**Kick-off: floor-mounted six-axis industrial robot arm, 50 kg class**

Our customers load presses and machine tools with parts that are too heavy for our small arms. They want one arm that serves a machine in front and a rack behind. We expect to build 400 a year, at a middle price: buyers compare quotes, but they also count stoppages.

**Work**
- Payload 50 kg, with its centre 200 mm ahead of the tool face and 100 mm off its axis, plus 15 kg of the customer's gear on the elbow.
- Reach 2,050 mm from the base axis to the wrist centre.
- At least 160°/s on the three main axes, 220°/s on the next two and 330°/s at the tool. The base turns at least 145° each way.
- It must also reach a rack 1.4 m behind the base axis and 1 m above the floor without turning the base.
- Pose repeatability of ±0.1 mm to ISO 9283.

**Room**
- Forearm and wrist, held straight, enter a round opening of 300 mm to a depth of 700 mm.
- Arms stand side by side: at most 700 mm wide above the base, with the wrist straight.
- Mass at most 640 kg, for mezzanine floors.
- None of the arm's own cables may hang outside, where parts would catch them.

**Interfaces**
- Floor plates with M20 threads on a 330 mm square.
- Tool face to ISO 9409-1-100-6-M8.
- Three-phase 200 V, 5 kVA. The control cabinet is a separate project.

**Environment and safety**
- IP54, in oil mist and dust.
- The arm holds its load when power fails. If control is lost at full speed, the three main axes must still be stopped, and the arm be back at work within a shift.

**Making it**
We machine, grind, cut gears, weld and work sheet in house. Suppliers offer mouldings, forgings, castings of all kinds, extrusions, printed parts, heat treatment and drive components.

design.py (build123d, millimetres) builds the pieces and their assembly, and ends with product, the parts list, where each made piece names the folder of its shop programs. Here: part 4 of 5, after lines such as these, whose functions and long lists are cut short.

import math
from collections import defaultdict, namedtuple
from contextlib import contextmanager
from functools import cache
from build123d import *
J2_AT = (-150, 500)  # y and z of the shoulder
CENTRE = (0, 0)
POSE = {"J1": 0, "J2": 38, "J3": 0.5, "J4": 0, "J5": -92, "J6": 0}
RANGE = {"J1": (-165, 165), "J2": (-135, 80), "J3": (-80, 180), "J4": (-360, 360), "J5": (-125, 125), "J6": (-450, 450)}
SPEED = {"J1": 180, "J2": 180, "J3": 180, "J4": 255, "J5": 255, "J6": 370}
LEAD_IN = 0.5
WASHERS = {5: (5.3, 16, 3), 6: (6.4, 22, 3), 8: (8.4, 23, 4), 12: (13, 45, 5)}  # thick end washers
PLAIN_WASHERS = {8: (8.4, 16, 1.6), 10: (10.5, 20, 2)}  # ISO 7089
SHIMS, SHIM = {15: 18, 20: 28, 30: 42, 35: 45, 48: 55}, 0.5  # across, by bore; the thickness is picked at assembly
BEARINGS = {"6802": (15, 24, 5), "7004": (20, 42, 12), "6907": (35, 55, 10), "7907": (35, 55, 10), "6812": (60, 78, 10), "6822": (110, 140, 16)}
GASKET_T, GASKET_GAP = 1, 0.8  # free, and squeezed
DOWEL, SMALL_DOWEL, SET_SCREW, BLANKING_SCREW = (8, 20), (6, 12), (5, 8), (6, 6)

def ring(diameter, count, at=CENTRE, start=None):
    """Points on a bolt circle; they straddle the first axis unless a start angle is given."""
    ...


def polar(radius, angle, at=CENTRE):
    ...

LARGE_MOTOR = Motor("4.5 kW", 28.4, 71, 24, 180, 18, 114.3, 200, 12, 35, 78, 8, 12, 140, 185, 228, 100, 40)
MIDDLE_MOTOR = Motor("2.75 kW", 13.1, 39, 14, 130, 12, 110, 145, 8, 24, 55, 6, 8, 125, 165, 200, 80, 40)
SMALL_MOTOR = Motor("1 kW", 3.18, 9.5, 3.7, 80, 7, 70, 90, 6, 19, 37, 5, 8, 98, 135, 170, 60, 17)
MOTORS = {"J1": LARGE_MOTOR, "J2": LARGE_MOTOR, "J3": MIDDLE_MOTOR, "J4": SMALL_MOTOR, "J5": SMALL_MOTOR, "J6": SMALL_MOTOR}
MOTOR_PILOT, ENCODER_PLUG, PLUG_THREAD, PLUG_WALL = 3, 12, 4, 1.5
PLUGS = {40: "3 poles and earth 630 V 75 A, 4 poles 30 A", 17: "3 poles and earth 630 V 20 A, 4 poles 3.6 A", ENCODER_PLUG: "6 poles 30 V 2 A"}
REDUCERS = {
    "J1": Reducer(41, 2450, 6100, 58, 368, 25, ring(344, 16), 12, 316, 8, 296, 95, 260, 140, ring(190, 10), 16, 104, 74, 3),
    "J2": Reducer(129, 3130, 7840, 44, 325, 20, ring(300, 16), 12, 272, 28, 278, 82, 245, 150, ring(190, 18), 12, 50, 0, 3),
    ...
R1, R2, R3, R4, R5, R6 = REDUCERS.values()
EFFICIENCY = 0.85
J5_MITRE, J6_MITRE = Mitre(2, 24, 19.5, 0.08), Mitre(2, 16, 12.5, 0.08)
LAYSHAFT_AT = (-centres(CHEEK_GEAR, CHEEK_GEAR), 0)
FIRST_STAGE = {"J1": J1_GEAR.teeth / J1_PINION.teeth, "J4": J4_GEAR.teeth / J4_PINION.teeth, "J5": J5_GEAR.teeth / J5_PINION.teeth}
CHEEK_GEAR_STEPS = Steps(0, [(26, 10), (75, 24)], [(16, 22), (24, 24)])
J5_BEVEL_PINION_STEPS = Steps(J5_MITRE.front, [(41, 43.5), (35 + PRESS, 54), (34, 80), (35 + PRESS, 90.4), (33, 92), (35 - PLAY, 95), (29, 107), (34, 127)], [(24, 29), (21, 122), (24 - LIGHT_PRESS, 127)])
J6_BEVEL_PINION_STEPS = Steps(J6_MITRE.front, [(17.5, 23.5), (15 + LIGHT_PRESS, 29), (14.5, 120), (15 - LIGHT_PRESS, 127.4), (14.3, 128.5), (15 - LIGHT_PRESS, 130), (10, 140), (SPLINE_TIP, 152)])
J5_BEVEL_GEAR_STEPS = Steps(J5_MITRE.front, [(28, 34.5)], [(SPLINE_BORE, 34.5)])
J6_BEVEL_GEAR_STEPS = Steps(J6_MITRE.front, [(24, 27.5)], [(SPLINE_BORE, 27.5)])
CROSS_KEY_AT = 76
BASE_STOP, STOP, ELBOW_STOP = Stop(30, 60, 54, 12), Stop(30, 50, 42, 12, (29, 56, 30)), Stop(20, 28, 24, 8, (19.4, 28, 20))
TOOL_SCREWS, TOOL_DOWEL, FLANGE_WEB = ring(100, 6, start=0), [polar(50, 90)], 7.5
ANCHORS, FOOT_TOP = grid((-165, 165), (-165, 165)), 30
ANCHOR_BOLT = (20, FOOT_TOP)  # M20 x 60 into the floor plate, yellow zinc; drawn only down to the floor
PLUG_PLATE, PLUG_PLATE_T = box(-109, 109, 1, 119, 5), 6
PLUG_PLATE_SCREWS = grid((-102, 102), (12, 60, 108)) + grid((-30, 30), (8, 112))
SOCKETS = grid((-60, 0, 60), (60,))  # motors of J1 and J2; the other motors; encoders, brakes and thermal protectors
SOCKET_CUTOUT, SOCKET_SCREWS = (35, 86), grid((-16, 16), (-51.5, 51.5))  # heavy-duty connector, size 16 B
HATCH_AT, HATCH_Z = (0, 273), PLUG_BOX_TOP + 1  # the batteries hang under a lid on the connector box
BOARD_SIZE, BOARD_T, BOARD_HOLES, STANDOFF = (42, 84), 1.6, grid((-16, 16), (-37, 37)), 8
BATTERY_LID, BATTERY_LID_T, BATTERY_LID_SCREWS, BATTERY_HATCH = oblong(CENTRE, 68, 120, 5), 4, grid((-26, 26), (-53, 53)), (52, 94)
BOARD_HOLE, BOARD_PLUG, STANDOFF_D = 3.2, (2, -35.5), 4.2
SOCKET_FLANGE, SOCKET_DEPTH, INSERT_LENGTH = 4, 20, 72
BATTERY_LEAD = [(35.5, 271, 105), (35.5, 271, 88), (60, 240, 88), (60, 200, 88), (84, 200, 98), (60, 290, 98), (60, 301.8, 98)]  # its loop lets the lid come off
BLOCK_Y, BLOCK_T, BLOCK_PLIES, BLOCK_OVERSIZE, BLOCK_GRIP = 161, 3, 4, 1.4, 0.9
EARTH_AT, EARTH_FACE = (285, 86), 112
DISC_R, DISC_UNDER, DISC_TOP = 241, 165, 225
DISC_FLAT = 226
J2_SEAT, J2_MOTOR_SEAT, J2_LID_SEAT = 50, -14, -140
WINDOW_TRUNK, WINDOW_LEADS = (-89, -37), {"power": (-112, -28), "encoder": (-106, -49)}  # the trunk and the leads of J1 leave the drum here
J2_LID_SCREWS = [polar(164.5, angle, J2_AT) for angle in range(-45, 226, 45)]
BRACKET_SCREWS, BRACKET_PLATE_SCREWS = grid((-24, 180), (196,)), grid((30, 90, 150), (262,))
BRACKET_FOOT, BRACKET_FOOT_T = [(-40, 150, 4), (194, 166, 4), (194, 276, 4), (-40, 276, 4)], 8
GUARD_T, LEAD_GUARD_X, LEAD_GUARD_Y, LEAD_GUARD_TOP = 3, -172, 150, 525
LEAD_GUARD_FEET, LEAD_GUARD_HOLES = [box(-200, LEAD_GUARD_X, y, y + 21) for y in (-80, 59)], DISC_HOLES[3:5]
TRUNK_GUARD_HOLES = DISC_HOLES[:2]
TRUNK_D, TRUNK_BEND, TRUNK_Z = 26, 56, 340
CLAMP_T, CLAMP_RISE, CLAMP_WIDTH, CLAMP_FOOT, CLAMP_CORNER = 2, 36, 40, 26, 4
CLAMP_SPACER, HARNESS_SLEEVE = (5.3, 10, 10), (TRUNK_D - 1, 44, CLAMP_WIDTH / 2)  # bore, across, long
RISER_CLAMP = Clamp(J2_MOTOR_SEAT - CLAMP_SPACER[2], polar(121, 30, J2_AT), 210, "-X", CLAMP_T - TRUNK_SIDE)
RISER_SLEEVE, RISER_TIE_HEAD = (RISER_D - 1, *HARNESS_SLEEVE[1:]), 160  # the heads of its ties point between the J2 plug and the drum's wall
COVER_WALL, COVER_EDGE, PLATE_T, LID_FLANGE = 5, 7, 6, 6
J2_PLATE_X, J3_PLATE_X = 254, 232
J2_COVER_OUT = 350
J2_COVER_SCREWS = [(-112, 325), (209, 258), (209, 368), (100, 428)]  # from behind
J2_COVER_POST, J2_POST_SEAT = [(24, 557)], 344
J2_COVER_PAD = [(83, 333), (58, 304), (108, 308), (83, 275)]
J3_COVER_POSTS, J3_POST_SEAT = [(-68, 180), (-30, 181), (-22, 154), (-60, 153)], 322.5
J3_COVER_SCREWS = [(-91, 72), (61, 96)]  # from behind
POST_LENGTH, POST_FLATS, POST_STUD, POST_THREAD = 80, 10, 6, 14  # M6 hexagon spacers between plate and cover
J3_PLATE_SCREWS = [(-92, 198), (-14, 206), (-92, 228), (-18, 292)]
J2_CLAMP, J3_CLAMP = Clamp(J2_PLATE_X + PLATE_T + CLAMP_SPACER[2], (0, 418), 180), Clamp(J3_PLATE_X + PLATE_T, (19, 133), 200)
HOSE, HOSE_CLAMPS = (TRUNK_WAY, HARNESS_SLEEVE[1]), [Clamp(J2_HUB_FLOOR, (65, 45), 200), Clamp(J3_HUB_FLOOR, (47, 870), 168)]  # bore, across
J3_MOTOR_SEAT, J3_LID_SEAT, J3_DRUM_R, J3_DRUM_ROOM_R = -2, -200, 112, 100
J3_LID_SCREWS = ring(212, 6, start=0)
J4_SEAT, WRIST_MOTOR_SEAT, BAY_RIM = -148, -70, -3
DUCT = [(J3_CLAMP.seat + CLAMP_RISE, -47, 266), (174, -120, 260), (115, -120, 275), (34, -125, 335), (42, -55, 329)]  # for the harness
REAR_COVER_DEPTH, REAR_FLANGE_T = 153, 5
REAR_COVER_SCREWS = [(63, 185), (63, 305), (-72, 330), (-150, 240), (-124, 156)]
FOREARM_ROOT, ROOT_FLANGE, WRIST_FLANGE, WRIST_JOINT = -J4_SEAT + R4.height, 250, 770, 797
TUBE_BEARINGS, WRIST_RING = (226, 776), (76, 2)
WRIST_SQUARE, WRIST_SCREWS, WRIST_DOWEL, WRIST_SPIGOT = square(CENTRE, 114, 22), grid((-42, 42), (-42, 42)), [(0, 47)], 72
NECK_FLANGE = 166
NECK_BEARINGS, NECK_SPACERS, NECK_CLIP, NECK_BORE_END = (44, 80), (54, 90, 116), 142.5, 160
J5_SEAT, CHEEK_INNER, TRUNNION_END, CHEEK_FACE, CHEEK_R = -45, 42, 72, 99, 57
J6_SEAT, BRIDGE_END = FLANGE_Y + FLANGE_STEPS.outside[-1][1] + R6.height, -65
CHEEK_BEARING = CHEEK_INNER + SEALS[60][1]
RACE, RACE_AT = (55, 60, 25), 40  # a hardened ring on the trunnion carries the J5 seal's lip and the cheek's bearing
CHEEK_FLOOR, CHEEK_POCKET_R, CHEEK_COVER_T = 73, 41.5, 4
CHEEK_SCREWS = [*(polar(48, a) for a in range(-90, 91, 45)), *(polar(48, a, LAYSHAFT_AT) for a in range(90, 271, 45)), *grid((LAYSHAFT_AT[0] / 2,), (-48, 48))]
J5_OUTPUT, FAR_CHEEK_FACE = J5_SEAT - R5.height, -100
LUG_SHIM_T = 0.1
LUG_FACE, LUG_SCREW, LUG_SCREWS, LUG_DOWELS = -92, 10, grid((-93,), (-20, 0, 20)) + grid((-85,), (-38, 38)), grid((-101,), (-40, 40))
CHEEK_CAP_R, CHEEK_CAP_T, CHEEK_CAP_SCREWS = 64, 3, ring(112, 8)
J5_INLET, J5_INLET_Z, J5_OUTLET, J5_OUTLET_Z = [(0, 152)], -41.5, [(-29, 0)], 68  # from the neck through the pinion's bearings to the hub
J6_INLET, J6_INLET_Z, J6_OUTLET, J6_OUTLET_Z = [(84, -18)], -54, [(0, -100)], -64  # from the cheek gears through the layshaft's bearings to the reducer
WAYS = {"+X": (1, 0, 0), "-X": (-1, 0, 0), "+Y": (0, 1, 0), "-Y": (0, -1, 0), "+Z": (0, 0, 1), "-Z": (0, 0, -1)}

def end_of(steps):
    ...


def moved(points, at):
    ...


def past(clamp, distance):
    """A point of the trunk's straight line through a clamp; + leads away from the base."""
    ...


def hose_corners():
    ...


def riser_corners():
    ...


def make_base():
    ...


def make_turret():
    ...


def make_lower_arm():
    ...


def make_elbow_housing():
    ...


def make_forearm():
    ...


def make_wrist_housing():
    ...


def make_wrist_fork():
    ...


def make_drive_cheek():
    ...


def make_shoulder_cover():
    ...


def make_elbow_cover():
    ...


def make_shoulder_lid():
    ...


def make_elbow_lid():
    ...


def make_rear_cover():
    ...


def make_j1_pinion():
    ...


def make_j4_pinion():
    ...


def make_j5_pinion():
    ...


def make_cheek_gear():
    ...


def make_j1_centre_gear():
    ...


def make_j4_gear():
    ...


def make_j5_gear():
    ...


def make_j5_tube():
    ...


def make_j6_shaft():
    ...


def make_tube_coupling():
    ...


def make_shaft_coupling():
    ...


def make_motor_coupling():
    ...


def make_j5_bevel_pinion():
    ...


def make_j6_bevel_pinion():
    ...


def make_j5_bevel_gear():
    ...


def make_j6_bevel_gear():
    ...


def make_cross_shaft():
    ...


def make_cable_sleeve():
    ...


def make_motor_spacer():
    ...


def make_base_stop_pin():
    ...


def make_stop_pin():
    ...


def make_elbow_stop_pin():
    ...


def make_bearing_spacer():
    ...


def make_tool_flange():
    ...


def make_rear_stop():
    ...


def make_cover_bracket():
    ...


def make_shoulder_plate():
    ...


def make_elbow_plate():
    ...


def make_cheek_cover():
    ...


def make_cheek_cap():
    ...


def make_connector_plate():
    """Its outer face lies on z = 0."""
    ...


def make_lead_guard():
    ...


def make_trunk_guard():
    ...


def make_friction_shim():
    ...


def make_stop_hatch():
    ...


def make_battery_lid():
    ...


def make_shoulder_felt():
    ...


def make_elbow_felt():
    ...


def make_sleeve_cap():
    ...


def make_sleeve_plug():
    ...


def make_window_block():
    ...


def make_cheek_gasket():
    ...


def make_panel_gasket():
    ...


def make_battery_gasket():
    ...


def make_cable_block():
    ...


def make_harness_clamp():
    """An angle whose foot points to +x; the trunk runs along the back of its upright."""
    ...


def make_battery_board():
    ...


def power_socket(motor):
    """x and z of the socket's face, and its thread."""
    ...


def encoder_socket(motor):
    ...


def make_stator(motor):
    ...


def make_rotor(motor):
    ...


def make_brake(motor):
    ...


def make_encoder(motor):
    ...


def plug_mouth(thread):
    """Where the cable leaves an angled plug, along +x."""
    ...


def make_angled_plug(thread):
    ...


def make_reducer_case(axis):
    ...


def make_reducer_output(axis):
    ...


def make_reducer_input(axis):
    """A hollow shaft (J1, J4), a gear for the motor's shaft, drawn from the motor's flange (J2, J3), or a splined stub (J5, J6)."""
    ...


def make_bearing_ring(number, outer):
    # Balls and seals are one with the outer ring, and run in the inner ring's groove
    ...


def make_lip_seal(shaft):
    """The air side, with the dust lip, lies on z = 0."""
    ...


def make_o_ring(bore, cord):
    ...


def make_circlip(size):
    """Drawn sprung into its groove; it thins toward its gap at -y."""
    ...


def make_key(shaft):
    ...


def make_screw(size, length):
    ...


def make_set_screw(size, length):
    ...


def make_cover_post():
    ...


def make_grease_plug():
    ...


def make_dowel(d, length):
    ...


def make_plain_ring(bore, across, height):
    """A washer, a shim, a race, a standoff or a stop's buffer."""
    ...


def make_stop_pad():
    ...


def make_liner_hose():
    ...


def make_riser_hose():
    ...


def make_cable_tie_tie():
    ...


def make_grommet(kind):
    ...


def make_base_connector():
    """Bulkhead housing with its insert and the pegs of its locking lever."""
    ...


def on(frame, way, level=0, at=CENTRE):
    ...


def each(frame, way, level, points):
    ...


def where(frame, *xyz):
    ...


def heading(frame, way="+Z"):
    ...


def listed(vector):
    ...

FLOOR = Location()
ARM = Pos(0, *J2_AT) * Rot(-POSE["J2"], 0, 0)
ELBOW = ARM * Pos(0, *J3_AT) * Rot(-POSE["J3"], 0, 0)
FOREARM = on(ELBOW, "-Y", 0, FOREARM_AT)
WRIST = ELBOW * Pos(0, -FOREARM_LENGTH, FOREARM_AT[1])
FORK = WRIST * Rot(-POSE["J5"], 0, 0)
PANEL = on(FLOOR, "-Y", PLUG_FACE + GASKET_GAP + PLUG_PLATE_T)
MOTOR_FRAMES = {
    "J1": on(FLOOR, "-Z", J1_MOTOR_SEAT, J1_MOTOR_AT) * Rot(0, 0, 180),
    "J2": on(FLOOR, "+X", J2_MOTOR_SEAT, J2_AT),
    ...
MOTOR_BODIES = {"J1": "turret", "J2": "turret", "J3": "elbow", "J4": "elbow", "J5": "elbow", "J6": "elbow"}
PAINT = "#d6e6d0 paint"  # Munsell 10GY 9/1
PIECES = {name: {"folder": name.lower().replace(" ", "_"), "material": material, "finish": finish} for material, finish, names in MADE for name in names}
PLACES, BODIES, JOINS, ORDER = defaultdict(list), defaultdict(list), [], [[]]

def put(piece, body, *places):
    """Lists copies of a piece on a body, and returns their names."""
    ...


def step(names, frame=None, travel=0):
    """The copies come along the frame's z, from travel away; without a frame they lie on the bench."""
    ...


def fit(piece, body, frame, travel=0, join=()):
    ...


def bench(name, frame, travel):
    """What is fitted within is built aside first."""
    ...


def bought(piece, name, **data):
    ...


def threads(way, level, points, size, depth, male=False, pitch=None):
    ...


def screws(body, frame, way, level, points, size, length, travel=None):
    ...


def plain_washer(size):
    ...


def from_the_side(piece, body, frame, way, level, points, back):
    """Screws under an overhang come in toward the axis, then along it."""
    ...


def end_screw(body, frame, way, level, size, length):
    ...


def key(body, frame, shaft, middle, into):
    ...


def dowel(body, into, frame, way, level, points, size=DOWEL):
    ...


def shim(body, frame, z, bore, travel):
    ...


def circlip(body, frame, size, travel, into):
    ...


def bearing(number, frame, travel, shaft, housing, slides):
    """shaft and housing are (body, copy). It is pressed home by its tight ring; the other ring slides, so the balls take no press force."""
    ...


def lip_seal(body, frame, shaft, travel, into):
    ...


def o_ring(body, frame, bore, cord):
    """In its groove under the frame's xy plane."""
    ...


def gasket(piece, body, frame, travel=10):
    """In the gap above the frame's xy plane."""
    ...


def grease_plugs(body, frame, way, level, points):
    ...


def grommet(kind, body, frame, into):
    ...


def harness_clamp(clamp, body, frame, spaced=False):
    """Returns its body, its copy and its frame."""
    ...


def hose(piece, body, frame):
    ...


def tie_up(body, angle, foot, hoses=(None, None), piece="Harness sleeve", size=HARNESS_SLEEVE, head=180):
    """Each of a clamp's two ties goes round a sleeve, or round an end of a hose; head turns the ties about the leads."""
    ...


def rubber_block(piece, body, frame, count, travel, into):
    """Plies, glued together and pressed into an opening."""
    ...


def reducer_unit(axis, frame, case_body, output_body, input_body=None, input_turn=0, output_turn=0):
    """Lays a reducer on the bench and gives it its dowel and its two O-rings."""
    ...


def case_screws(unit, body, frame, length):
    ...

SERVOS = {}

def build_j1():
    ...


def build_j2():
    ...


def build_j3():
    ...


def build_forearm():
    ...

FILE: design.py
def cross_shaft(body, frame, housing):
    """A matched pair of bearings, back to back, which the gear's end screw preloads. The inner shim sets the bevel's depth of mesh, the outer one takes up the end play."""
    bore, across, width = BEARINGS["7004"]
    with bench(body + " unit", frame, 100):
        shaft = fit("Cross shaft", body, frame)
        shim(body, frame, CHEEK_INNER - SHIM, bore, 55)
        for k in range(2):
            bearing("7004", frame * Pos(0, 0, CHEEK_INNER + k * width), 55, (body, shaft), housing, "outer")
        key(body, frame, CHEEK_GEAR_STEPS.inside[0][0], CROSS_KEY_AT, shaft)
    shim(housing[0], frame, CHEEK_INNER + 2 * width, 30, 40)
    circlip(housing[0], frame * Pos(0, 0, CHEEK_INNER + 2 * width + SHIM), across, 40, housing[1])


def bevel_pinions(neck, hub):
    """On each pinion the shim behind the teeth sets the depth of mesh, and the one under the circlip preloads the bearings."""
    (bore, across, width), (inner_bore, _, inner_width) = BEARINGS["7907"], BEARINGS["6802"]
    front, tail, rear = J6_BEVEL_PINION_STEPS.outside[0][1], end_of(J5_BEVEL_PINION_STEPS), NECK_BEARINGS[1] + width
    with bench("bevel pinions", neck, 180):
        outer = ("J5 tube", fit("J5 bevel pinion", "J5 tube", neck))
        shim("J5 tube", neck, NECK_BEARINGS[0] - SHIM, bore, 90)
        bearing("7907", neck * Pos(0, 0, NECK_BEARINGS[0]), 90, outer, hub, "outer")
        fit("Bearing spacer", "forearm", neck * Pos(0, 0, NECK_SPACERS[0]), 90)
        bearing("7907", neck * Pos(0, 0, NECK_BEARINGS[1]), 60, outer, hub, "outer")
        shim("J5 tube", neck, rear, bore, 45)
        circlip("J5 tube", neck * Pos(0, 0, rear + SHIM), bore, 45, outer[1])
        with bench("inner pinion", neck, -140):
            inner = ("J6 rotor", fit("J6 bevel pinion", "J6 rotor", neck * Rot(0, 0, POSE["J5"])))
            shim("J6 rotor", neck, front, inner_bore, 135)
            bearing("6802", neck * Pos(0, 0, front + SHIM), 135, inner, outer, "outer")
        bearing("6802", neck * Pos(0, 0, tail - inner_width), 35, inner, outer, "inner")
        shim("J6 rotor", neck, tail, inner_bore, 30)
        circlip("J6 rotor", neck * Pos(0, 0, tail + SHIM), inner_bore, 30, inner[1])
    for y in NECK_SPACERS[1:]:
        fit("Bearing spacer", "forearm", neck * Pos(0, 0, y), 105)
    shim("forearm", neck, NECK_CLIP - SHIM, 48, 55)
    circlip("forearm", neck * Pos(0, 0, NECK_CLIP), across, 55, hub[1])


def stub_gear(axis, frame, steps):
    """A bevel gear on its reducer's spline; the shim sets its depth of mesh."""
    shim(f"{axis} input", frame, end_of(steps), 15, -25)
    fit(f"{axis} bevel gear", f"{axis} input", frame, -25)
    end_screw(f"{axis} input", frame, "-Z", steps.start, 5, 12)


def build_wrist():
    neck, hub, fork = on(WRIST, "+Y"), ("forearm", "Wrist housing-1"), ("fork", "Wrist fork-1")
    j5_seat, j6_seat, layshaft = on(WRIST, "-X", J5_SEAT), on(FORK, "-Y", J6_SEAT), on(FORK, "+X", 0, LAYSHAFT_AT)
    j5_turn, j6_turn = 180 / J5_MITRE.teeth, 180 / J6_MITRE.teeth
    across = on(FORK, "+X") * Rot(0, 0, j6_turn)
    o_ring("forearm", on(FOREARM, "+Z", WRIST_JOINT), *WRIST_RING)
    dowel("forearm", "Forearm-1", FOREARM, "+Z", WRIST_JOINT, WRIST_DOWEL)
    fit("Shaft coupling", "J6 rotor", neck * Rot(0, 0, POSE["J5"]), -60)
    fit("Tube coupling", "J5 tube", neck, -50)
    with bench("wrist", neck, -120):
        fit("Wrist housing", "forearm", WRIST)
        bevel_pinions(neck, hub)
        race = bought("Seal race", "hardened inner ring IR {} x {} x {}, plunge-ground for a seal".format(*RACE), material="bearing steel", finish="ground steel")
        fit(race, "forearm", on(WRIST, "+X", RACE_AT), 40, (hub[1], "glue"))  # it slides on, so both bearing fits keep their sizes; retaining compound holds and seals it
        cross_shaft("J6 cross shaft", across, hub)
        with bench("J5 reducer", j5_seat, 45):
            reducer_unit("J5", j5_seat, "forearm", "fork", "J5 input", j5_turn, POSE["J5"])
            stub_gear("J5", on(WRIST, "-X") * Rot(0, 0, j5_turn), J5_BEVEL_GEAR_STEPS)
        case_screws(R5, "forearm", j5_seat, 20)
        with bench("fork unit", across, 160):
            fit("Wrist fork", "fork", FORK)
            bearing("6812", on(FORK, "+X", CHEEK_BEARING), -130, hub, fork, "inner")
            lip_seal("fork", on(FORK, "+X", CHEEK_INNER), 60, -120, fork[1])
            cross_shaft("J6 layshaft", layshaft, fork)
            for at in LUG_DOWELS:
                dowel(*fork, FORK, "-X", BRIDGE_END, [at], SMALL_DOWEL)
        friction = bought("Friction shim", f"friction shim {LUG_SHIM_T}, nickel-plated steel with diamond grains on both faces, cut to drawing", material="spring steel", finish="bright steel")
        fit(friction, "fork", on(FORK, "-X", BRIDGE_END), 10)
        step(put("Drive cheek", "fork", FORK), j5_seat, 50)
        screws("fork", FORK, "-X", FAR_CHEEK_FACE + 6.5, R5.threads, R5.out_screw, 16, 25)
        screws("fork", FORK, "-X", LUG_FACE + 10, LUG_SCREWS, LUG_SCREW, 35, 50)
        fit("Cheek cap", "fork", on(FORK, "-X", FAR_CHEEK_FACE), 10)
        screws("fork", FORK, "-X", FAR_CHEEK_FACE - CHEEK_CAP_T, CHEEK_CAP_SCREWS, 4, 10)
        for body, frame in (("J6 cross shaft", across), ("J6 layshaft", layshaft)):
            gear = frame * Pos(0, 0, CHEEK_INNER + 2 * BEARINGS["7004"][2])
            fit("Cheek gear", body, gear, 40)
            end_screw(body, gear, "+Z", CHEEK_GEAR_STEPS.inside[0][1], 6, 16)
        gasket("Cheek gasket", "fork", on(FORK, "+X", CHEEK_FACE))
        fit("Cheek cover", "fork", on(FORK, "+X", CHEEK_FACE + GASKET_GAP), 10)
        screws("fork", FORK, "+X", CHEEK_FACE + GASKET_GAP + CHEEK_COVER_T, CHEEK_SCREWS, 5, 12)
        grease_plugs("fork", FORK, "-Z", J6_INLET_Z, J6_INLET)
        grease_plugs("fork", FORK, "-Z", J6_OUTLET_Z, J6_OUTLET)
        grease_plugs("forearm", WRIST, "-Z", J5_INLET_Z, J5_INLET)
        grease_plugs("forearm", WRIST, "+Z", J5_OUTLET_Z, J5_OUTLET)
        with bench("J6 reducer", j6_seat, 50):
            reducer_unit("J6", j6_seat, "fork", "flange", "J6 input", j6_turn)
            stub_gear("J6", on(FORK, "-Y", LAYSHAFT_AT[0]) * Rot(0, 0, j6_turn), J6_BEVEL_GEAR_STEPS)
        case_screws(R6, "fork", j6_seat, 25)
        fit("Tool flange", "flange", j6_seat * Pos(0, 0, R6.height), 15)
        screws("flange", j6_seat, "+Z", R6.height + FLANGE_WEB, R6.threads, R6.out_screw, 20, 30)
    from_the_side(plain_washer(10), "forearm", WRIST, "-Y", NECK_FLANGE, WRIST_SCREWS, 4)
    from_the_side(bought("Wrist screw", "ISO4762 M10x40", finish=PAINT), "forearm", WRIST, "-Y", NECK_FLANGE - PLAIN_WASHERS[10][2], WRIST_SCREWS, 42)


def build_panel():
    block = on(FLOOR, "-Y", BLOCK_Y + BLOCK_PLIES * BLOCK_T / 2)
    rubber_block("Cable block", "base", block, BLOCK_PLIES, -180, "Base-1")
    gasket("Panel gasket", "base", PANEL * Pos(0, 0, PLUG_PLATE_T), -10)
    with bench("connector panel", PANEL, -50):
        fit("Connector plate", "base", PANEL)
        for at, (piece, (inserts, _, _)) in zip(SOCKETS, CONNECTORS.items()):
            bought(piece, f"heavy-duty connector size 16 B, sealed bulkhead housing with {inserts}", material="aluminium A380", finish="grey paint", grams=260)
            fit(piece, "base", on(PANEL, "-Z", 0, at), 30)
            screws("base", PANEL, "-Z", -SOCKET_FLANGE, moved(SOCKET_SCREWS, at), 4, 10)
    screws("base", PANEL, "-Z", 0, PLUG_PLATE_SCREWS, 5, 16)
    standoff = bought("Standoff", f"STANDOFF M3x{BATTERY_LID_T + STANDOFF}")
    hatch = on(FLOOR, "-Z", HATCH_Z + GASKET_GAP + BATTERY_LID_T, HATCH_AT) * Rot(0, 0, 90)
    board = hatch * Pos(0, 0, BATTERY_LID_T + STANDOFF)
    gasket("Battery gasket", "base", hatch * Pos(0, 0, BATTERY_LID_T), -10)
    with bench("battery unit", hatch, -35):
        lid = fit("Battery lid", "base", hatch)
        posts = put(standoff, "base", *each(hatch, "+Z", 0, BOARD_HOLES))
        step(posts, hatch, -15)
        JOINS.extend([post, lid, "press"] for post in posts)
        fit("Battery board", "base", board, 20)
        screws("base", board, "+Z", BOARD_T, BOARD_HOLES, 3, 6)
    screws("base", hatch, "-Z", 0, BATTERY_LID_SCREWS, 4, 10)
    screws("base", FLOOR, "+X", EARTH_FACE, [EARTH_AT], 5, 8)  # for the lug of the earth wire, and nothing else


def build_plates():
    """All that carries the harness, from the turret to the elbow. Returns the clamps, to be tied once the leads are in."""
    low, high = [harness_clamp(clamp, "lower arm", ARM) for clamp in HOSE_CLAMPS]
    liner = hose("Liner hose", "lower arm", ARM)
    clamps = [(*low, (liner, None)), (*high, (None, liner))]
    bracket = on(FLOOR, "+X", DISC_FLAT)
    fit("Cover bracket", "turret", bracket, 40)
    screws("turret", bracket, "+Z", BRACKET_FOOT_T, BRACKET_SCREWS, 10, 20)
    plates = [("Shoulder", "turret", FLOOR, J2_PLATE_X, J2_AT, BRACKET_PLATE_SCREWS, J2_CLAMP), ("Elbow", "elbow", ELBOW, J3_PLATE_X, CENTRE, J3_PLATE_SCREWS, J3_CLAMP)]
    for name, body, frame, x, axis_at, plate_screws, clamp in plates:
        plate = on(frame, "+X", x)
        with bench(f"{name.lower()} plate", plate, 20):
            sheet = fit(f"{name} plate", body, plate)
            grommet(f"{name} edging", body, on(plate, "+Z", PLATE_T, axis_at), sheet)
            fit(f"{name} felt", body, on(plate, "-Z", 0, axis_at), 10, (sheet, "glue"))
        screws(body, plate, "+Z", PLATE_T, plate_screws, 8, 20)
        clamps.append(harness_clamp(clamp, body, frame, spaced=clamp.seat > x + PLATE_T))
    grommet("Wall grommet", "turret", on(FLOOR, "+X", J2_PLATE_X + PLATE_T, (0, TRUNK_Z)), "Shoulder plate-1")
    body, angle, foot = harness_clamp(RISER_CLAMP, "turret", FLOOR, spaced=True)
    riser = hose("Riser hose", "turret", FLOOR)
    JOINS.extend([riser, f"Sleeve cap-{k + 1}", "press"] for k in range(len(PLACES["Sleeve cap"])))
    return [*clamps, (body, angle, foot * Pos(-CLAMP_T, 0, 0) * Rot(0, 0, 180), (None, riser), "Riser sleeve", RISER_SLEEVE, RISER_TIE_HEAD)]


def build_covers():
    lid = on(FLOOR, "-X", J2_LID_SEAT, J2_AT) * Rot(0, 0, 180)
    fit("Shoulder lid", "turret", lid, 120)
    screws("turret", FLOOR, "-X", J2_LID_SEAT - LID_FLANGE, J2_LID_SCREWS, 6, 16)
    lid = on(ELBOW, "-X", J3_LID_SEAT) * Rot(0, 0, 180)
    fit("Elbow lid", "elbow", lid, 30)
    screws("elbow", lid, "+Z", LID_FLANGE, J3_LID_SCREWS, 5, 16)
    step(put("Rear cover", "elbow", ELBOW), on(ELBOW, "+Y"), 160)
    screws("elbow", ELBOW, "+Y", BAY_RIM + REAR_FLANGE_T, REAR_COVER_SCREWS, 5, 16)
    covers = [
        ("Shoulder", "turret", FLOOR, J2_PLATE_X, J2_COVER_SCREWS, J2_POST_SEAT, J2_COVER_POST),
        ("Elbow", "elbow", ELBOW, J3_PLATE_X, J3_COVER_SCREWS, J3_POST_SEAT, J3_COVER_POSTS),
    ]
    post_threads = threads("+Z", 0, [CENTRE], 6, POST_STUD, True) + threads("+Z", POST_LENGTH, [CENTRE], 6, POST_THREAD)
    post = bought("Cover post", f"hexagon spacer M6 x {POST_LENGTH}, male and female, {POST_FLATS} across flats", material="mild steel S235", finish="zinc steel", threads=post_threads)
    for name, body, frame, x, rear_screws, post_seat, posts in covers:
        plate = on(frame, "+X", x)
        step(put(post, body, *each(frame, "+X", x + PLATE_T, posts)), plate, 20)
        step(put(f"{name} cover", body, frame), plate, POST_LENGTH + 20)
        screws(body, frame, "+X", post_seat, posts, 6, 16, 35)
        screws(body, plate, "-Z", 0, rear_screws, 6, 16)
    # The guards go on after the covers, whose rear screws need the room: one comes in from the left, the other from behind and down over the trunk
    for guard, path, holes in (("Lead guard", [[0, 0, 2], [-80, 0, 0]], LEAD_GUARD_HOLES), ("Trunk guard", [[0, 0, 33], [0, 200, 0]], TRUNK_GUARD_HOLES)):
        ORDER[-1].append({"put": put(guard, "turret", FLOOR), "path": path})
        screws("turret", FLOOR, "+Z", DISC_TOP + GUARD_T, holes, 8, 20)
    blanking = bought("Blanking screw", "ISO4026 M{}x{}".format(*BLANKING_SCREW), finish="zinc steel")
    step(put(blanking, "turret", *each(FLOOR, "+X", J2_COVER_OUT, J2_COVER_PAD)), on(FLOOR, "+X"), 10)
    anchor = bought("Anchor bolt", "ISO4762 M{}x{}".format(*ANCHOR_BOLT), finish="brass")
    from_the_side(anchor, "base", FLOOR, "+Z", FOOT_TOP, ANCHORS, ANCHOR_BOLT[1] + 10)


# ================================================================ harness
# The leads are of continuous-flex robot cable, rated for a flexing radius of 7.5 diameters and a twist of 360 degrees a metre either way. A power lead is
# five thin wires: three phases and earth as single ETFE cores, and one cable for brake and thermal protector. They lie loose and greased where
# they flex; in between, and in each clamp and rubber block, a shrunk jacket gathers them to the lead's diameter.
# All leads pass J1 as the riser, and part above its clamp. Those of J3 to J6 go on as the trunk: round the J2 motor's plug, out of the drum and across to
# the shoulder cover. At J2 and J3 the trunk lies in a free coil, clamped at both ends, which winds up and unwinds in the hub as a clock's spring does.
# In each coil the wires are laid up in whole turns inside a loose braid, so that none is always the inner one.
TUNNEL_MOUTH, TUNNEL_AT, SPREAD = 200, (0, 34), 1.25  # in the tunnel and the sleeve's plug the leads lie so much further apart
FIXED_BEND, TURRET_BEND, J2_BEND = 40, 25, 80  # of riser and trunk where they don't move, of the leads of J1 and J2, and of the J2 coil
LEAD_BEND = 4  # diameters, of a lead on its own in the connector box and the elbow
BATTERY_BEND = 10


def bent(body, frame, corners, radius):
    """A stretch of a line: (body, corner, radius) for each corner."""
    return [(body, where(frame, *at), radius) for at in corners]


BASE_CORNERS = [(TUNNEL_AT[0], TUNNEL_MOUTH, TUNNEL_AT[1]), (TUNNEL_AT[0], 140, TUNNEL_AT[1]), (*CENTRE, 25), (*CENTRE, 90)]
RISER = bent("base", FLOOR, BASE_CORNERS, FIXED_BEND) + bent("turret", FLOOR, riser_corners()[1:-1], TRUNK_BEND)
RISER_EXIT = 40  # past the clamp, where the leads of J1 and J2 turn off
TRUNK_FALL, LEAD_FALL = (438, 302), (418, 335)  # from and to what height they fall straight through the window
TURRET_CORNERS = [past(RISER_CLAMP, 95), (-163, -80, 590), (-190, -43, 484), *[(*WINDOW_TRUNK, z) for z in TRUNK_FALL], (15, -63, TRUNK_FALL[1]), (70, 0, TRUNK_Z)]
J1_FALLS = {kind: [(*at, z) for z in LEAD_FALL] for kind, at in WINDOW_LEADS.items()}
J2_COIL = [past(J2_CLAMP, 65), (304, -62, 564), (289, -158, 585), (260, -247, 526), (208, -221, 400), past(HOSE_CLAMPS[0], -75)]
J3_COIL = [past(HOSE_CLAMPS[1], 70), (150, -38, 76), (150, -69, -8), (176, -19, -77), (234, 42, -22), (293, 5, 54), (321, -79, 27), (325, -63, -70), (294, 22, -81), past(J3_CLAMP, -137)]
TRUNK = [
    *RISER,
    *bent("turret", FLOOR, TURRET_CORNERS, FIXED_BEND),
    *bent("turret", FLOOR, [past(J2_CLAMP, TRUNK_Z - J2_CLAMP.at[1])], TRUNK_BEND),
    *bent("turret", FLOOR, J2_COIL[:-1], J2_BEND),
    *bent("lower arm", ARM, J2_COIL[-1:], J2_BEND),
    *bent("lower arm", ARM, [*hose_corners()[1:-1], J3_COIL[0]], TRUNK_BEND),
    *bent("elbow", ELBOW, [*J3_COIL[1:], past(J3_CLAMP, 68), *DUCT], TRUNK_BEND),
]
# Each connector: its contacts, and the leads that end on it, from the top.
CONNECTORS = {
    "Main power connector": ("6 contacts 690 V 80 A and earth", "power", (2, 1)),
    "Power connector": ("3 contacts 690 V 70 A, 9 contacts 400 V 20 A and earth", "power", (5, 6, 4, 3)),
    "Encoder connector": ("72 contacts 250 V 10 A and earth", "encoder", (6, 5, 2, 1, 4, 3)),
}
# In the connector box most leads have one more corner, to cross the others.
CROSSINGS = {
    "power": {"J1": (-26, 228, 47), "J2": (-48, 230, 43), "J3": (-2, 219, 41), "J4": (21, 221, 43), "J6": (-16, 229, 29)},
    "encoder": {"J1": (-49, 229, 60), "J3": (48, 233, 36), "J5": (6, 233, 29), "J6": (42, 233, 32)},
}
BRAKE_CABLE, ENCODER_CABLE = 4.5, 5  # 2 pairs of 0.5 mm2; 3 pairs of 0.2 mm2 in a screen
ENCODER_WIRES = [(ENCODER_CABLE, "green rubber", CENTRE)]


def power_wires(core, places):
    """Diameter, finish and place in the lead of the brake cable, the earth and the three phases."""
    return list(zip([BRAKE_CABLE, *[core] * 4], ["grey rubber", "yellow rubber", *["orange rubber"] * 3], places))

LARGE_WIRES, MIDDLE_WIRES = power_wires(5, ring(8.6, 5)), power_wires(4, ring(7.4, 5))  # 6 and 4 mm2
SMALL_WIRES = power_wires(2.5, [(-2, 0), *(polar(3.5, angle, (-2, 0)) for angle in (-63, -21, 21, 63))])  # 1.5 mm2
# Each lead: diameter, wires, its place in the riser and in the trunk, and its own corners from the riser or the duct to the plug.
Lead = namedtuple("Lead", "d wires place lane corners")
TRUNK_ROLL = 130


def lane(radius, angle):
    """Counted from the trunk's thickest lead."""
    return polar(radius, angle + TRUNK_ROLL)


def spread(place):
    return SPREAD * place[0], SPREAD * place[1]


LEADS = {
    ("J1", "power"): Lead(14, LARGE_WIRES, (-9, 6), None, [(-142, -44, 601), (-147, -10, 489), *J1_FALLS["power"], (-136, 30, LEAD_FALL[1])]),
    ("J1", "encoder"): Lead(5, ENCODER_WIRES, (-15, -1.5), None, [(-140, -57, 595), (-159, -57, 473), *J1_FALLS["encoder"], (-140, 0, LEAD_FALL[1]), (-96, 46, 390), (-96, 46, 506)]),
    ("J2", "power"): Lead(14, LARGE_WIRES, (-7.5, -8), None, [(-128, -77, 587), (-117, -34, 564)]),
    ("J2", "encoder"): Lead(5, ENCODER_WIRES, (-1, -15), None, [(-149, -94, 583), (-220, -78, 564)]),
    ("J3", "power"): Lead(12, MIDDLE_WIRES, (3, 11.5), lane(7, 0), [(48, -13, 324), (48, -8, 227), (-34, -9, 224), (-83, -29, 115), (-83, -52, 78), (-122, -75, 23), (-197, -56, -46), (-169, -8, -90)]),
    ("J3", "encoder"): Lead(5, ENCODER_WIRES, (11.5, 10), lane(10.5, -54), [(43, -23, 338), (48, 13, 272), (14, 3, 230), (-31, 10, 217), (-40, 4, 199), (-81, -66, 59), (-126, -70, -3), (-164, -34, -67)]),
    ("J4", "power"): Lead(9, SMALL_WIRES, (10.5, 3), lane(8.5, -96), [(34, -20, 334), (54, 76, 326), (-28, 65, 332)]),
    ("J4", "encoder"): Lead(5, ENCODER_WIRES, (15, -2.5), lane(10.5, -138), [(28, -35, 328), (-46, -34, 325), (-49, 11, 305), (-33, 52, 322)]),
    ("J5", "power"): Lead(9, SMALL_WIRES, (10.5, -8), lane(5.5, 180), [(34, -42, 322), (3, 19, 334), (-84, 126, 282)]),
    ("J5", "encoder"): Lead(5, ENCODER_WIRES, (0.5, 3.5), lane(10.5, 54), [(53, -42, 311), (41, -31, 240), (-29, 19, 240), (-51, 62, 262)]),
    ("J6", "power"): Lead(9, SMALL_WIRES, (3, -3), lane(8.5, 96), [(44, -24, 311), (55, -27, 218), (-1, 61, 232), (-54, 95, 222)]),
    ("J6", "encoder"): Lead(5, ENCODER_WIRES, (5, -13), lane(10.5, 138), [(35, -52, 312), (28, 103, 313), (-51, 114, 211)]),
}


def beside(line, lanes):
    """What runs beside a line of (body, corner, radius) that starts toward -y, with one lane (x, z) for each corner."""
    ways = [(b - a).normalized() for (_, a, _), (_, b, _) in zip(line, line[1:])]
    axes, corners = [Vector(WAYS["+X"]), Vector(WAYS["+Z"])], []
    for (body, corner, radius), (u, v), before, after in zip(line, lanes, ways[:1] + ways, ways + ways[-1:]):
        mitre, inward = before + after, after - before * after.dot(before)
        axes = [axis - before * (axis.dot(mitre) / before.dot(mitre)) for axis in axes]
        offset = axes[0] * u + axes[1] * v
        corners.append((body, corner + offset, radius - offset.dot(inward.normalized()) if inward.length > 0.01 else radius))
    return corners


def shared_corners(lead):
    """A lead's way in the riser, and in the trunk if it has a lane there; the trunk's last corner only gives the way out."""
    places = [spread(lead.place)] * len(BASE_CORNERS) + [lead.place] * (len(RISER) + 1 - len(BASE_CORNERS))
    if lead.lane:
        return beside(TRUNK, places + [lead.lane] * (len(TRUNK) - len(places) - 1))
    return beside(RISER + bent("turret", FLOOR, [past(RISER_CLAMP, RISER_EXIT)], TURRET_BEND), places)


def cable(d, finish, corners):
    """A cable along (body, corner, radius), with a point every 30 degrees of each bend."""
    ways = [(b - a).normalized() for (_, a, _), (_, b, _) in zip(corners, corners[1:])]
    through = []
    for (body, corner, radius), before, after in zip(corners, ways[:1] + ways, ways + ways[-1:]):
        angle, points = before.get_angle(after), [(corner, after)]
        if angle > 1:
            reach, count = max(4, radius * math.tan(math.radians(angle) / 2)), math.ceil(angle / 30)
            bend = Edge.make_tangent_arc(corner - before * reach, before, corner + after * reach)
            points = [(bend @ (k / count), bend % (k / count)) for k in range(count + 1)]
        through += [[body, listed(at), listed(way)] for at, way in points]
    return {"d": d, "finish": finish, "through": through}


def build_harness(clamps):
    cables, pins = [], {}
    for (x, z), (_, kind, axes) in zip(SOCKETS, CONNECTORS.values()):
        pins |= {(f"J{number}", kind): (x, z + INSERT_LENGTH * (0.5 - (k + 0.5) / len(axes))) for k, number in enumerate(axes)}
    for (axis, kind), lead in LEADS.items():
        body, power = MOTOR_BODIES[axis], kind == "power"
        x, z, thread = (power_socket if power else encoder_socket)(MOTORS[axis])
        socket = on(MOTOR_FRAMES[axis], "+X", x, (0, z))
        own = [where(FLOOR if body == "turret" else ELBOW, *xyz) for xyz in lead.corners]
        last = (socket.inverse() * Pos(own[-1])).position
        plug, (length, _, height) = socket * Rot(0, 0, math.degrees(math.atan2(last.Y, last.X))), plug_mouth(thread)
        own[-1:] = [where(socket, last.X, last.Y, height), where(plug, length, 0, height)]
        piece = bought(f"Angled plug M{thread}", f"keyed angled cable plug M{thread} x 1, {PLUGS[thread]}, shielded", material="zinc", finish="nickel", grams=round(thread**2 / 6), threads=threads("-Z", -PLUG_THREAD, [CENTRE], thread, PLUG_THREAD, pitch=1))
        if power and body == "elbow":  # it comes in along the motor, and is then pushed on
            ORDER[-1].append({"put": put(piece, body, plug), "path": [listed(heading(plug) * (PLUG_THREAD + LEAD_IN)), listed(heading(MOTOR_FRAMES[axis], "-Z") * MOTORS[axis].encoder)]})
        else:
            fit(piece, body, plug, 6)
        bend = min(LEAD_BEND * lead.d, TURRET_BEND) if body == "turret" else LEAD_BEND * lead.d
        start = bent("base", PANEL, [(*pins[axis, kind], depth) for depth in (SOCKET_DEPTH, 2 * SOCKET_DEPTH)], bend)
        if axis in CROSSINGS[kind]:
            start += bent("base", FLOOR, [CROSSINGS[kind][axis]], bend)
        line = start + shared_corners(lead) + bent(body, FLOOR, own, bend)
        cables += [cable(d, finish, beside(line, [place] * len(line))) for d, finish, place in lead.wires]
    for clamp in clamps:
        tie_up(*clamp)
    cables.append(cable(3, "black rubber", bent("base", FLOOR, BATTERY_LEAD, BATTERY_BEND)))
    return cables


def hinge(name, parent, child, frame, way):
    limits = {"range": [end - POSE[name] for end in RANGE[name]]} if name in RANGE else {}
    return {"name": name, "type": "hinge", "on": parent, "moves": child, "at": listed(where(frame)), "axis": listed(heading(frame, way)), **limits}


def drive(axis):
    """What motor and gearing give at the joint, up to what the reducer bears."""
    motor, unit = MOTORS[axis], REDUCERS[axis]
    gain = unit.ratio * FIRST_STAGE.get(axis, 1) * EFFICIENCY
    coupled = {"J5": {"with": "J4"}, "J6": {"with": "J5"}}.get(axis, {})
    return {"joint": axis, "by": SERVOS[axis], "rated": round(min(motor.rated * gain, unit.rated)), "peak": round(min(motor.peak * gain, unit.peak)), "speed": SPEED[axis], "brake": True, **coupled}


def mesh(follows, driver, ratio, *between):
    return {"follows": follows, "drive": driver, "ratio": ratio, "between": list(between)}


if __name__ == "__main__":
    build_j1()
    build_j2()
    build_j3()
    build_forearm()
    build_wrist()
    harness = build_harness(build_plates())
    build_panel()
    build_covers()

    assembly = Compound(children=[
        PLACES["Base"][0] * make_base(),  # Base-1
        PLACES["Turret"][0] * make_turret(),  # Turret-1
        PLACES["Lower arm"][0] * make_lower_arm(),  # Lower arm-1
        PLACES["Elbow housing"][0] * make_elbow_housing(),  # Elbow housing-1
        PLACES["Forearm"][0] * make_forearm(),  # Forearm-1
        PLACES["Wrist housing"][0] * make_wrist_housing(),  # Wrist housing-1
        PLACES["Wrist fork"][0] * make_wrist_fork(),  # Wrist fork-1
        PLACES["Drive cheek"][0] * make_drive_cheek(),  # Drive cheek-1
        PLACES["Shoulder cover"][0] * make_shoulder_cover(),  # Shoulder cover-1
        PLACES["Elbow cover"][0] * make_elbow_cover(),  # Elbow cover-1
        PLACES["Shoulder lid"][0] * make_shoulder_lid(),  # Shoulder lid-1
        PLACES["Elbow lid"][0] * make_elbow_lid(),  # Elbow lid-1
        PLACES["Rear cover"][0] * make_rear_cover(),  # Rear cover-1
        PLACES["J1 pinion"][0] * make_j1_pinion(),  # J1 pinion-1
        PLACES["J1 centre gear"][0] * make_j1_centre_gear(),  # J1 centre gear-1
        PLACES["J4 pinion"][0] * make_j4_pinion(),  # J4 pinion-1
        PLACES["J4 gear"][0] * make_j4_gear(),  # J4 gear-1
        PLACES["J5 pinion"][0] * make_j5_pinion(),  # J5 pinion-1
        PLACES["J5 gear"][0] * make_j5_gear(),  # J5 gear-1
        *[at * make_cheek_gear() for at in PLACES["Cheek gear"]],  # Cheek gear
        PLACES["J5 bevel pinion"][0] * make_j5_bevel_pinion(),  # J5 bevel pinion-1
        PLACES["J5 bevel gear"][0] * make_j5_bevel_gear(),  # J5 bevel gear-1
        PLACES["J6 bevel pinion"][0] * make_j6_bevel_pinion(),  # J6 bevel pinion-1
        PLACES["J6 bevel gear"][0] * make_j6_bevel_gear(),  # J6 bevel gear-1
        *[at * make_cross_shaft() for at in PLACES["Cross shaft"]],  # Cross shaft
        PLACES["J5 tube"][0] * make_j5_tube(),  # J5 tube-1
        PLACES["J6 shaft"][0] * make_j6_shaft(),  # J6 shaft-1
        PLACES["Tube coupling"][0] * make_tube_coupling(),  # Tube coupling-1
        PLACES["Shaft coupling"][0] * make_shaft_coupling(),  # Shaft coupling-1
        PLACES["Base stop pin"][0] * make_base_stop_pin(),  # Base stop pin-1
        PLACES["Stop pin"][0] * make_stop_pin(),  # Stop pin-1
        PLACES["Elbow stop pin"][0] * make_elbow_stop_pin(),  # Elbow stop pin-1
        PLACES["Motor coupling"][0] * make_motor_coupling(),  # Motor coupling-1
        PLACES["Cable sleeve"][0] * make_cable_sleeve(),  # Cable sleeve-1
        PLACES["Tool flange"][0] * make_tool_flange(),  # Tool flange-1
        PLACES["Motor spacer"][0] * make_motor_spacer(),  # Motor spacer-1
        *[at * make_bearing_spacer() for at in PLACES["Bearing spacer"]],  # Bearing spacer
        PLACES["Cover bracket"][0] * make_cover_bracket(),  # Cover bracket-1
        PLACES["Rear stop"][0] * make_rear_stop(),  # Rear stop-1
        PLACES["Shoulder plate"][0] * make_shoulder_plate(),  # Shoulder plate-1
        PLACES["Elbow plate"][0] * make_elbow_plate(),  # Elbow plate-1
        PLACES["Connector plate"][0] * make_connector_plate(),  # Connector plate-1
        PLACES["Battery lid"][0] * make_battery_lid(),  # Battery lid-1
        PLACES["Stop hatch"][0] * make_stop_hatch(),  # Stop hatch-1
        PLACES["Cheek cover"][0] * make_cheek_cover(),  # Cheek cover-1
        PLACES["Cheek cap"][0] * make_cheek_cap(),  # Cheek cap-1
        PLACES["Lead guard"][0] * make_lead_guard(),  # Lead guard-1
        PLACES["Trunk guard"][0] * make_trunk_guard(),  # Trunk guard-1
        *[at * make_harness_clamp() for at in PLACES["Harness clamp"]],  # Harness clamp
        PLACES["Cheek gasket"][0] * make_cheek_gasket(),  # Cheek gasket-1
        PLACES["Panel gasket"][0] * make_panel_gasket(),  # Panel gasket-1
        PLACES["Battery gasket"][0] * make_battery_gasket(),  # Battery gasket-1
        *[at * make_cable_block() for at in PLACES["Cable block"]],  # Cable block
        *[at * make_sleeve_cap() for at in PLACES["Sleeve cap"]],  # Sleeve cap
        *[at * make_sleeve_plug() for at in PLACES["Sleeve plug"]],  # Sleeve plug
        *[at * make_window_block() for at in PLACES["Window block"]],  # Window block
        PLACES["Shoulder felt"][0] * make_shoulder_felt(),  # Shoulder felt-1
        PLACES["Elbow felt"][0] * make_elbow_felt(),  # Elbow felt-1
        PLACES["Battery board"][0] * make_battery_board(),  # Battery board-1
        *[at * make_screw(*ANCHOR_BOLT) for at in PLACES["Anchor bolt"]],  # Anchor bolt
        *[at * make_angled_plug(12) for at in PLACES["Angled plug M12"]],  # Angled plug M12
        *[at * make_angled_plug(17) for at in PLACES["Angled plug M17"]],  # Angled plug M17
        *[at * make_angled_plug(40) for at in PLACES["Angled plug M40"]],  # Angled plug M40
        *[at * make_bearing_ring("7004", outer=False) for at in PLACES["Bearing 7004 inner ring"]],  # Bearing 7004 inner ring
        *[at * make_bearing_ring("7004", outer=True) for at in PLACES["Bearing 7004 outer ring"]],  # Bearing 7004 outer ring
        *[at * make_bearing_ring("6802", outer=False) for at in PLACES["Bearing 6802 inner ring"]],  # Bearing 6802 inner ring
        *[at * make_bearing_ring("6802", outer=True) for at in PLACES["Bearing 6802 outer ring"]],  # Bearing 6802 outer ring
        PLACES["Bearing 6812 inner ring"][0] * make_bearing_ring("6812", outer=False),  # Bearing 6812 inner ring-1
        PLACES["Bearing 6812 outer ring"][0] * make_bearing_ring("6812", outer=True),  # Bearing 6812 outer ring-1
        PLACES["Bearing 6822 inner ring"][0] * make_bearing_ring("6822", outer=False),  # Bearing 6822 inner ring-1
        PLACES["Bearing 6822 outer ring"][0] * make_bearing_ring("6822", outer=True),  # Bearing 6822 outer ring-1
        *[at * make_bearing_ring("6907", outer=False) for at in PLACES["Bearing 6907 inner ring"]],  # Bearing 6907 inner ring
        *[at * make_bearing_ring("6907", outer=True) for at in PLACES["Bearing 6907 outer ring"]],  # Bearing 6907 outer ring
        *[at * make_bearing_ring("7907", outer=False) for at in PLACES["Bearing 7907 inner ring"]],  # Bearing 7907 inner ring
        *[at * make_bearing_ring("7907", outer=True) for at in PLACES["Bearing 7907 outer ring"]],  # Bearing 7907 outer ring
        *[at * make_set_screw(*BLANKING_SCREW) for at in PLACES["Blanking screw"]],  # Blanking screw
        *[at * make_cable_tie_tie() for at in PLACES["Cable tie"]],  # Cable tie
        PLACES["Circlip 15"][0] * make_circlip(15),  # Circlip 15-1
        PLACES["Circlip 34"][0] * make_circlip(34),  # Circlip 34-1
        *[at * make_circlip(35) for at in PLACES["Circlip 35"]],  # Circlip 35
        *[at * make_circlip(42) for at in PLACES["Circlip 42"]],  # Circlip 42
        *[at * make_circlip(55) for at in PLACES["Circlip 55"]],  # Circlip 55
        *[at * make_plain_ring(*CLAMP_SPACER) for at in PLACES["Clamp spacer"]],  # Clamp spacer
        *[at * make_cover_post() for at in PLACES["Cover post"]],  # Cover post
        *[at * make_dowel(*DOWEL) for at in PLACES["Dowel"]],  # Dowel
        PLACES["Elbow edging"][0] * make_grommet("Elbow edging"),  # Elbow edging-1
        PLACES["Elbow stop buffer"][0] * make_plain_ring(*ELBOW_STOP.buffer),  # Elbow stop buffer-1
        PLACES["Encoder connector"][0] * make_base_connector(),  # Encoder connector-1
        PLACES["Friction shim"][0] * make_friction_shim(),  # Friction shim-1
        *[at * make_grease_plug() for at in PLACES["Grease plug"]],  # Grease plug
        *[at * make_plain_ring(*HARNESS_SLEEVE) for at in PLACES["Harness sleeve"]],  # Harness sleeve
        PLACES["J1 reducer case"][0] * make_reducer_case("J1"),  # J1 reducer case-1
        PLACES["J1 reducer input"][0] * make_reducer_input("J1"),  # J1 reducer input-1
        PLACES["J1 reducer output"][0] * make_reducer_output("J1"),  # J1 reducer output-1
        PLACES["J2 reducer case"][0] * make_reducer_case("J2"),  # J2 reducer case-1
        PLACES["J2 reducer input"][0] * make_reducer_input("J2"),  # J2 reducer input-1
        PLACES["J2 reducer output"][0] * make_reducer_output("J2"),  # J2 reducer output-1
        PLACES["J3 reducer case"][0] * make_reducer_case("J3"),  # J3 reducer case-1
        PLACES["J3 reducer input"][0] * make_reducer_input("J3"),  # J3 reducer input-1
        PLACES["J3 reducer output"][0] * make_reducer_output("J3"),  # J3 reducer output-1
        PLACES["J4 reducer case"][0] * make_reducer_case("J4"),  # J4 reducer case-1
        PLACES["J4 reducer input"][0] * make_reducer_input("J4"),  # J4 reducer input-1
        PLACES["J4 reducer output"][0] * make_reducer_output("J4"),  # J4 reducer output-1
        PLACES["J5 reducer case"][0] * make_reducer_case("J5"),  # J5 reducer case-1
        PLACES["J5 reducer input"][0] * make_reducer_input("J5"),  # J5 reducer input-1
        PLACES["J5 reducer output"][0] * make_reducer_output("J5"),  # J5 reducer output-1
        PLACES["J6 reducer case"][0] * make_reducer_case("J6"),  # J6 reducer case-1
        PLACES["J6 reducer input"][0] * make_reducer_input("J6"),  # J6 reducer input-1
        PLACES["J6 reducer output"][0] * make_reducer_output("J6"),  # J6 reducer output-1
        *[at * make_key(16) for at in PLACES["Key 5x16"]],  # Key 5x16
        *[at * make_key(19) for at in PLACES["Key 6x20"]],  # Key 6x20
        PLACES["Key 8x32"][0] * make_key(24),  # Key 8x32-1
        *[at * make_key(35) for at in PLACES["Key 10x50"]],  # Key 10x50
        PLACES["Liner hose"][0] * make_liner_hose(),  # Liner hose-1
        *[at * make_lip_seal(35) for at in PLACES["Lip seal 35"]],  # Lip seal 35
        PLACES["Lip seal 40"][0] * make_lip_seal(40),  # Lip seal 40-1
        PLACES["Lip seal 50"][0] * make_lip_seal(50),  # Lip seal 50-1
        PLACES["Lip seal 60"][0] * make_lip_seal(60),  # Lip seal 60-1
        *[at * make_lip_seal(70) for at in PLACES["Lip seal 70"]],  # Lip seal 70
        PLACES["Main power connector"][0] * make_base_connector(),  # Main power connector-1
        *[at * make_o_ring(60, 2) for at in PLACES["O-ring 60x2"]],  # O-ring 60x2
        *[at * make_o_ring(70, 2) for at in PLACES["O-ring 70x2"]],  # O-ring 70x2
        PLACES["O-ring 76x2"][0] * make_o_ring(76, 2),  # O-ring 76x2-1
        PLACES["O-ring 88x2"][0] * make_o_ring(88, 2),  # O-ring 88x2-1
        PLACES["O-ring 96x2"][0] * make_o_ring(96, 2),  # O-ring 96x2-1
        PLACES["O-ring 114x2"][0] * make_o_ring(114, 2),  # O-ring 114x2-1
        PLACES["O-ring 116x2"][0] * make_o_ring(116, 2),  # O-ring 116x2-1
        PLACES["O-ring 144x3"][0] * make_o_ring(144, 3),  # O-ring 144x3-1
        PLACES["O-ring 154x3"][0] * make_o_ring(154, 3),  # O-ring 154x3-1
        PLACES["O-ring 174x2"][0] * make_o_ring(174, 2),  # O-ring 174x2-1
        PLACES["O-ring 186x2"][0] * make_o_ring(186, 2),  # O-ring 186x2-1
        PLACES["O-ring 276x3"][0] * make_o_ring(276, 3),  # O-ring 276x3-1
        PLACES["O-ring 320x3"][0] * make_o_ring(320, 3),  # O-ring 320x3-1
        *[at * make_plain_ring(*PLAIN_WASHERS[8]) for at in PLACES["Plain washer M8"]],  # Plain washer M8
        *[at * make_plain_ring(*PLAIN_WASHERS[10]) for at in PLACES["Plain washer M10"]],  # Plain washer M10
        PLACES["Power connector"][0] * make_base_connector(),  # Power connector-1
        PLACES["Riser hose"][0] * make_riser_hose(),  # Riser hose-1
        PLACES["Riser sleeve"][0] * make_plain_ring(*RISER_SLEEVE),  # Riser sleeve-1
        *[at * make_screw(3, 6) for at in PLACES["Screw M3x6"]],  # Screw M3x6
        *[at * make_screw(4, 10) for at in PLACES["Screw M4x10"]],  # Screw M4x10
        *[at * make_screw(5, 8) for at in PLACES["Screw M5x8"]],  # Screw M5x8
        *[at * make_screw(5, 12) for at in PLACES["Screw M5x12"]],  # Screw M5x12
        *[at * make_screw(5, 16) for at in PLACES["Screw M5x16"]],  # Screw M5x16
        *[at * make_screw(5, 20) for at in PLACES["Screw M5x20"]],  # Screw M5x20
        *[at * make_screw(6, 16) for at in PLACES["Screw M6x16"]],  # Screw M6x16
        *[at * make_screw(6, 20) for at in PLACES["Screw M6x20"]],  # Screw M6x20
        *[at * make_screw(6, 25) for at in PLACES["Screw M6x25"]],  # Screw M6x25
        *[at * make_screw(6, 55) for at in PLACES["Screw M6x55"]],  # Screw M6x55
        *[at * make_screw(8, 20) for at in PLACES["Screw M8x20"]],  # Screw M8x20
        *[at * make_screw(8, 25) for at in PLACES["Screw M8x25"]],  # Screw M8x25
        PLACES["Screw M8x30"][0] * make_screw(8, 30),  # Screw M8x30-1
        *[at * make_screw(8, 35) for at in PLACES["Screw M8x35"]],  # Screw M8x35
        *[at * make_screw(8, 60) for at in PLACES["Screw M8x60"]],  # Screw M8x60
        *[at * make_screw(10, 20) for at in PLACES["Screw M10x20"]],  # Screw M10x20
        *[at * make_screw(10, 35) for at in PLACES["Screw M10x35"]],  # Screw M10x35
        PLACES["Screw M12x20"][0] * make_screw(12, 20),  # Screw M12x20-1
        PLACES["Screw M12x30"][0] * make_screw(12, 30),  # Screw M12x30-1
        *[at * make_screw(12, 35) for at in PLACES["Screw M12x35"]],  # Screw M12x35
        *[at * make_screw(12, 40) for at in PLACES["Screw M12x40"]],  # Screw M12x40
        *[at * make_screw(16, 50) for at in PLACES["Screw M16x50"]],  # Screw M16x50
        *[at * make_screw(16, 60) for at in PLACES["Screw M16x60"]],  # Screw M16x60
        PLACES["Seal race"][0] * make_plain_ring(*RACE),  # Seal race-1
        *[at * make_brake(SMALL_MOTOR) for at in PLACES["Servo 80 brake"]],  # Servo 80 brake
        *[at * make_encoder(SMALL_MOTOR) for at in PLACES["Servo 80 encoder"]],  # Servo 80 encoder
        *[at * make_rotor(SMALL_MOTOR) for at in PLACES["Servo 80 rotor"]],  # Servo 80 rotor
        *[at * make_stator(SMALL_MOTOR) for at in PLACES["Servo 80 stator"]],  # Servo 80 stator
        PLACES["Servo 130 brake"][0] * make_brake(MIDDLE_MOTOR),  # Servo 130 brake-1
        PLACES["Servo 130 encoder"][0] * make_encoder(MIDDLE_MOTOR),  # Servo 130 encoder-1
        PLACES["Servo 130 rotor"][0] * make_rotor(MIDDLE_MOTOR),  # Servo 130 rotor-1
        PLACES["Servo 130 stator"][0] * make_stator(MIDDLE_MOTOR),  # Servo 130 stator-1
        *[at * make_brake(LARGE_MOTOR) for at in PLACES["Servo 180 brake"]],  # Servo 180 brake
        *[at * make_encoder(LARGE_MOTOR) for at in PLACES["Servo 180 encoder"]],  # Servo 180 encoder
        *[at * make_rotor(LARGE_MOTOR) for at in PLACES["Servo 180 rotor"]],  # Servo 180 rotor
        *[at * make_stator(LARGE_MOTOR) for at in PLACES["Servo 180 stator"]],  # Servo 180 stator
        PLACES["Set screw"][0] * make_set_screw(*SET_SCREW),  # Set screw-1
        *[at * make_plain_ring(15, SHIMS[15], SHIM) for at in PLACES["Shim 15"]],  # Shim 15
        *[at * make_plain_ring(20, SHIMS[20], SHIM) for at in PLACES["Shim 20"]],  # Shim 20
        *[at * make_plain_ring(30, SHIMS[30], SHIM) for at in PLACES["Shim 30"]],  # Shim 30
        *[at * make_plain_ring(35, SHIMS[35], SHIM) for at in PLACES["Shim 35"]],  # Shim 35
        PLACES["Shim 48"][0] * make_plain_ring(48, SHIMS[48], SHIM),  # Shim 48-1
        PLACES["Shoulder edging"][0] * make_grommet("Shoulder edging"),  # Shoulder edging-1
        *[at * make_dowel(*SMALL_DOWEL) for at in PLACES["Small dowel"]],  # Small dowel
        *[at * make_plain_ring(3, STANDOFF_D, BATTERY_LID_T + STANDOFF) for at in PLACES["Standoff"]],  # Standoff
        PLACES["Stop buffer"][0] * make_plain_ring(*STOP.buffer),  # Stop buffer-1
        *[at * make_stop_pad() for at in PLACES["Stop pad"]],  # Stop pad
        PLACES["Wall grommet"][0] * make_grommet("Wall grommet"),  # Wall grommet-1
        *[at * make_plain_ring(*WASHERS[5]) for at in PLACES["Washer M5"]],  # Washer M5
        *[at * make_plain_ring(*WASHERS[6]) for at in PLACES["Washer M6"]],  # Washer M6
        *[at * make_plain_ring(*WASHERS[8]) for at in PLACES["Washer M8"]],  # Washer M8
        PLACES["Washer M12"][0] * make_plain_ring(*WASHERS[12]),  # Washer M12-1
        *[at * make_screw(10, 40) for at in PLACES["Wrist screw"]],  # Wrist screw
    ])

    inputs = {"J1": "J1 gear", "J2": "J2 rotor", "J3": "J3 rotor", "J4": "J4 gear", "J5": "J5 input", "J6": "J6 input"}
    product = {
        "name": "Six-axis industrial robot arm, 50 kg",
        "yearly": 400,
        "pieces": PIECES,
        "bodies": dict(BODIES),
        # Screws are grade 12.9 and go in with thread locker; on the aluminium links they get the torque of grade 8.8.
        # Lids, covers, the elbow plate and the flanges of the J1 to J3 motors lie on liquid gasket.
        # Keys (P9), dowels (m6), lip seals and clinch standoffs are tight by their own tolerances, and drawn at nominal size
        "joins": JOINS,
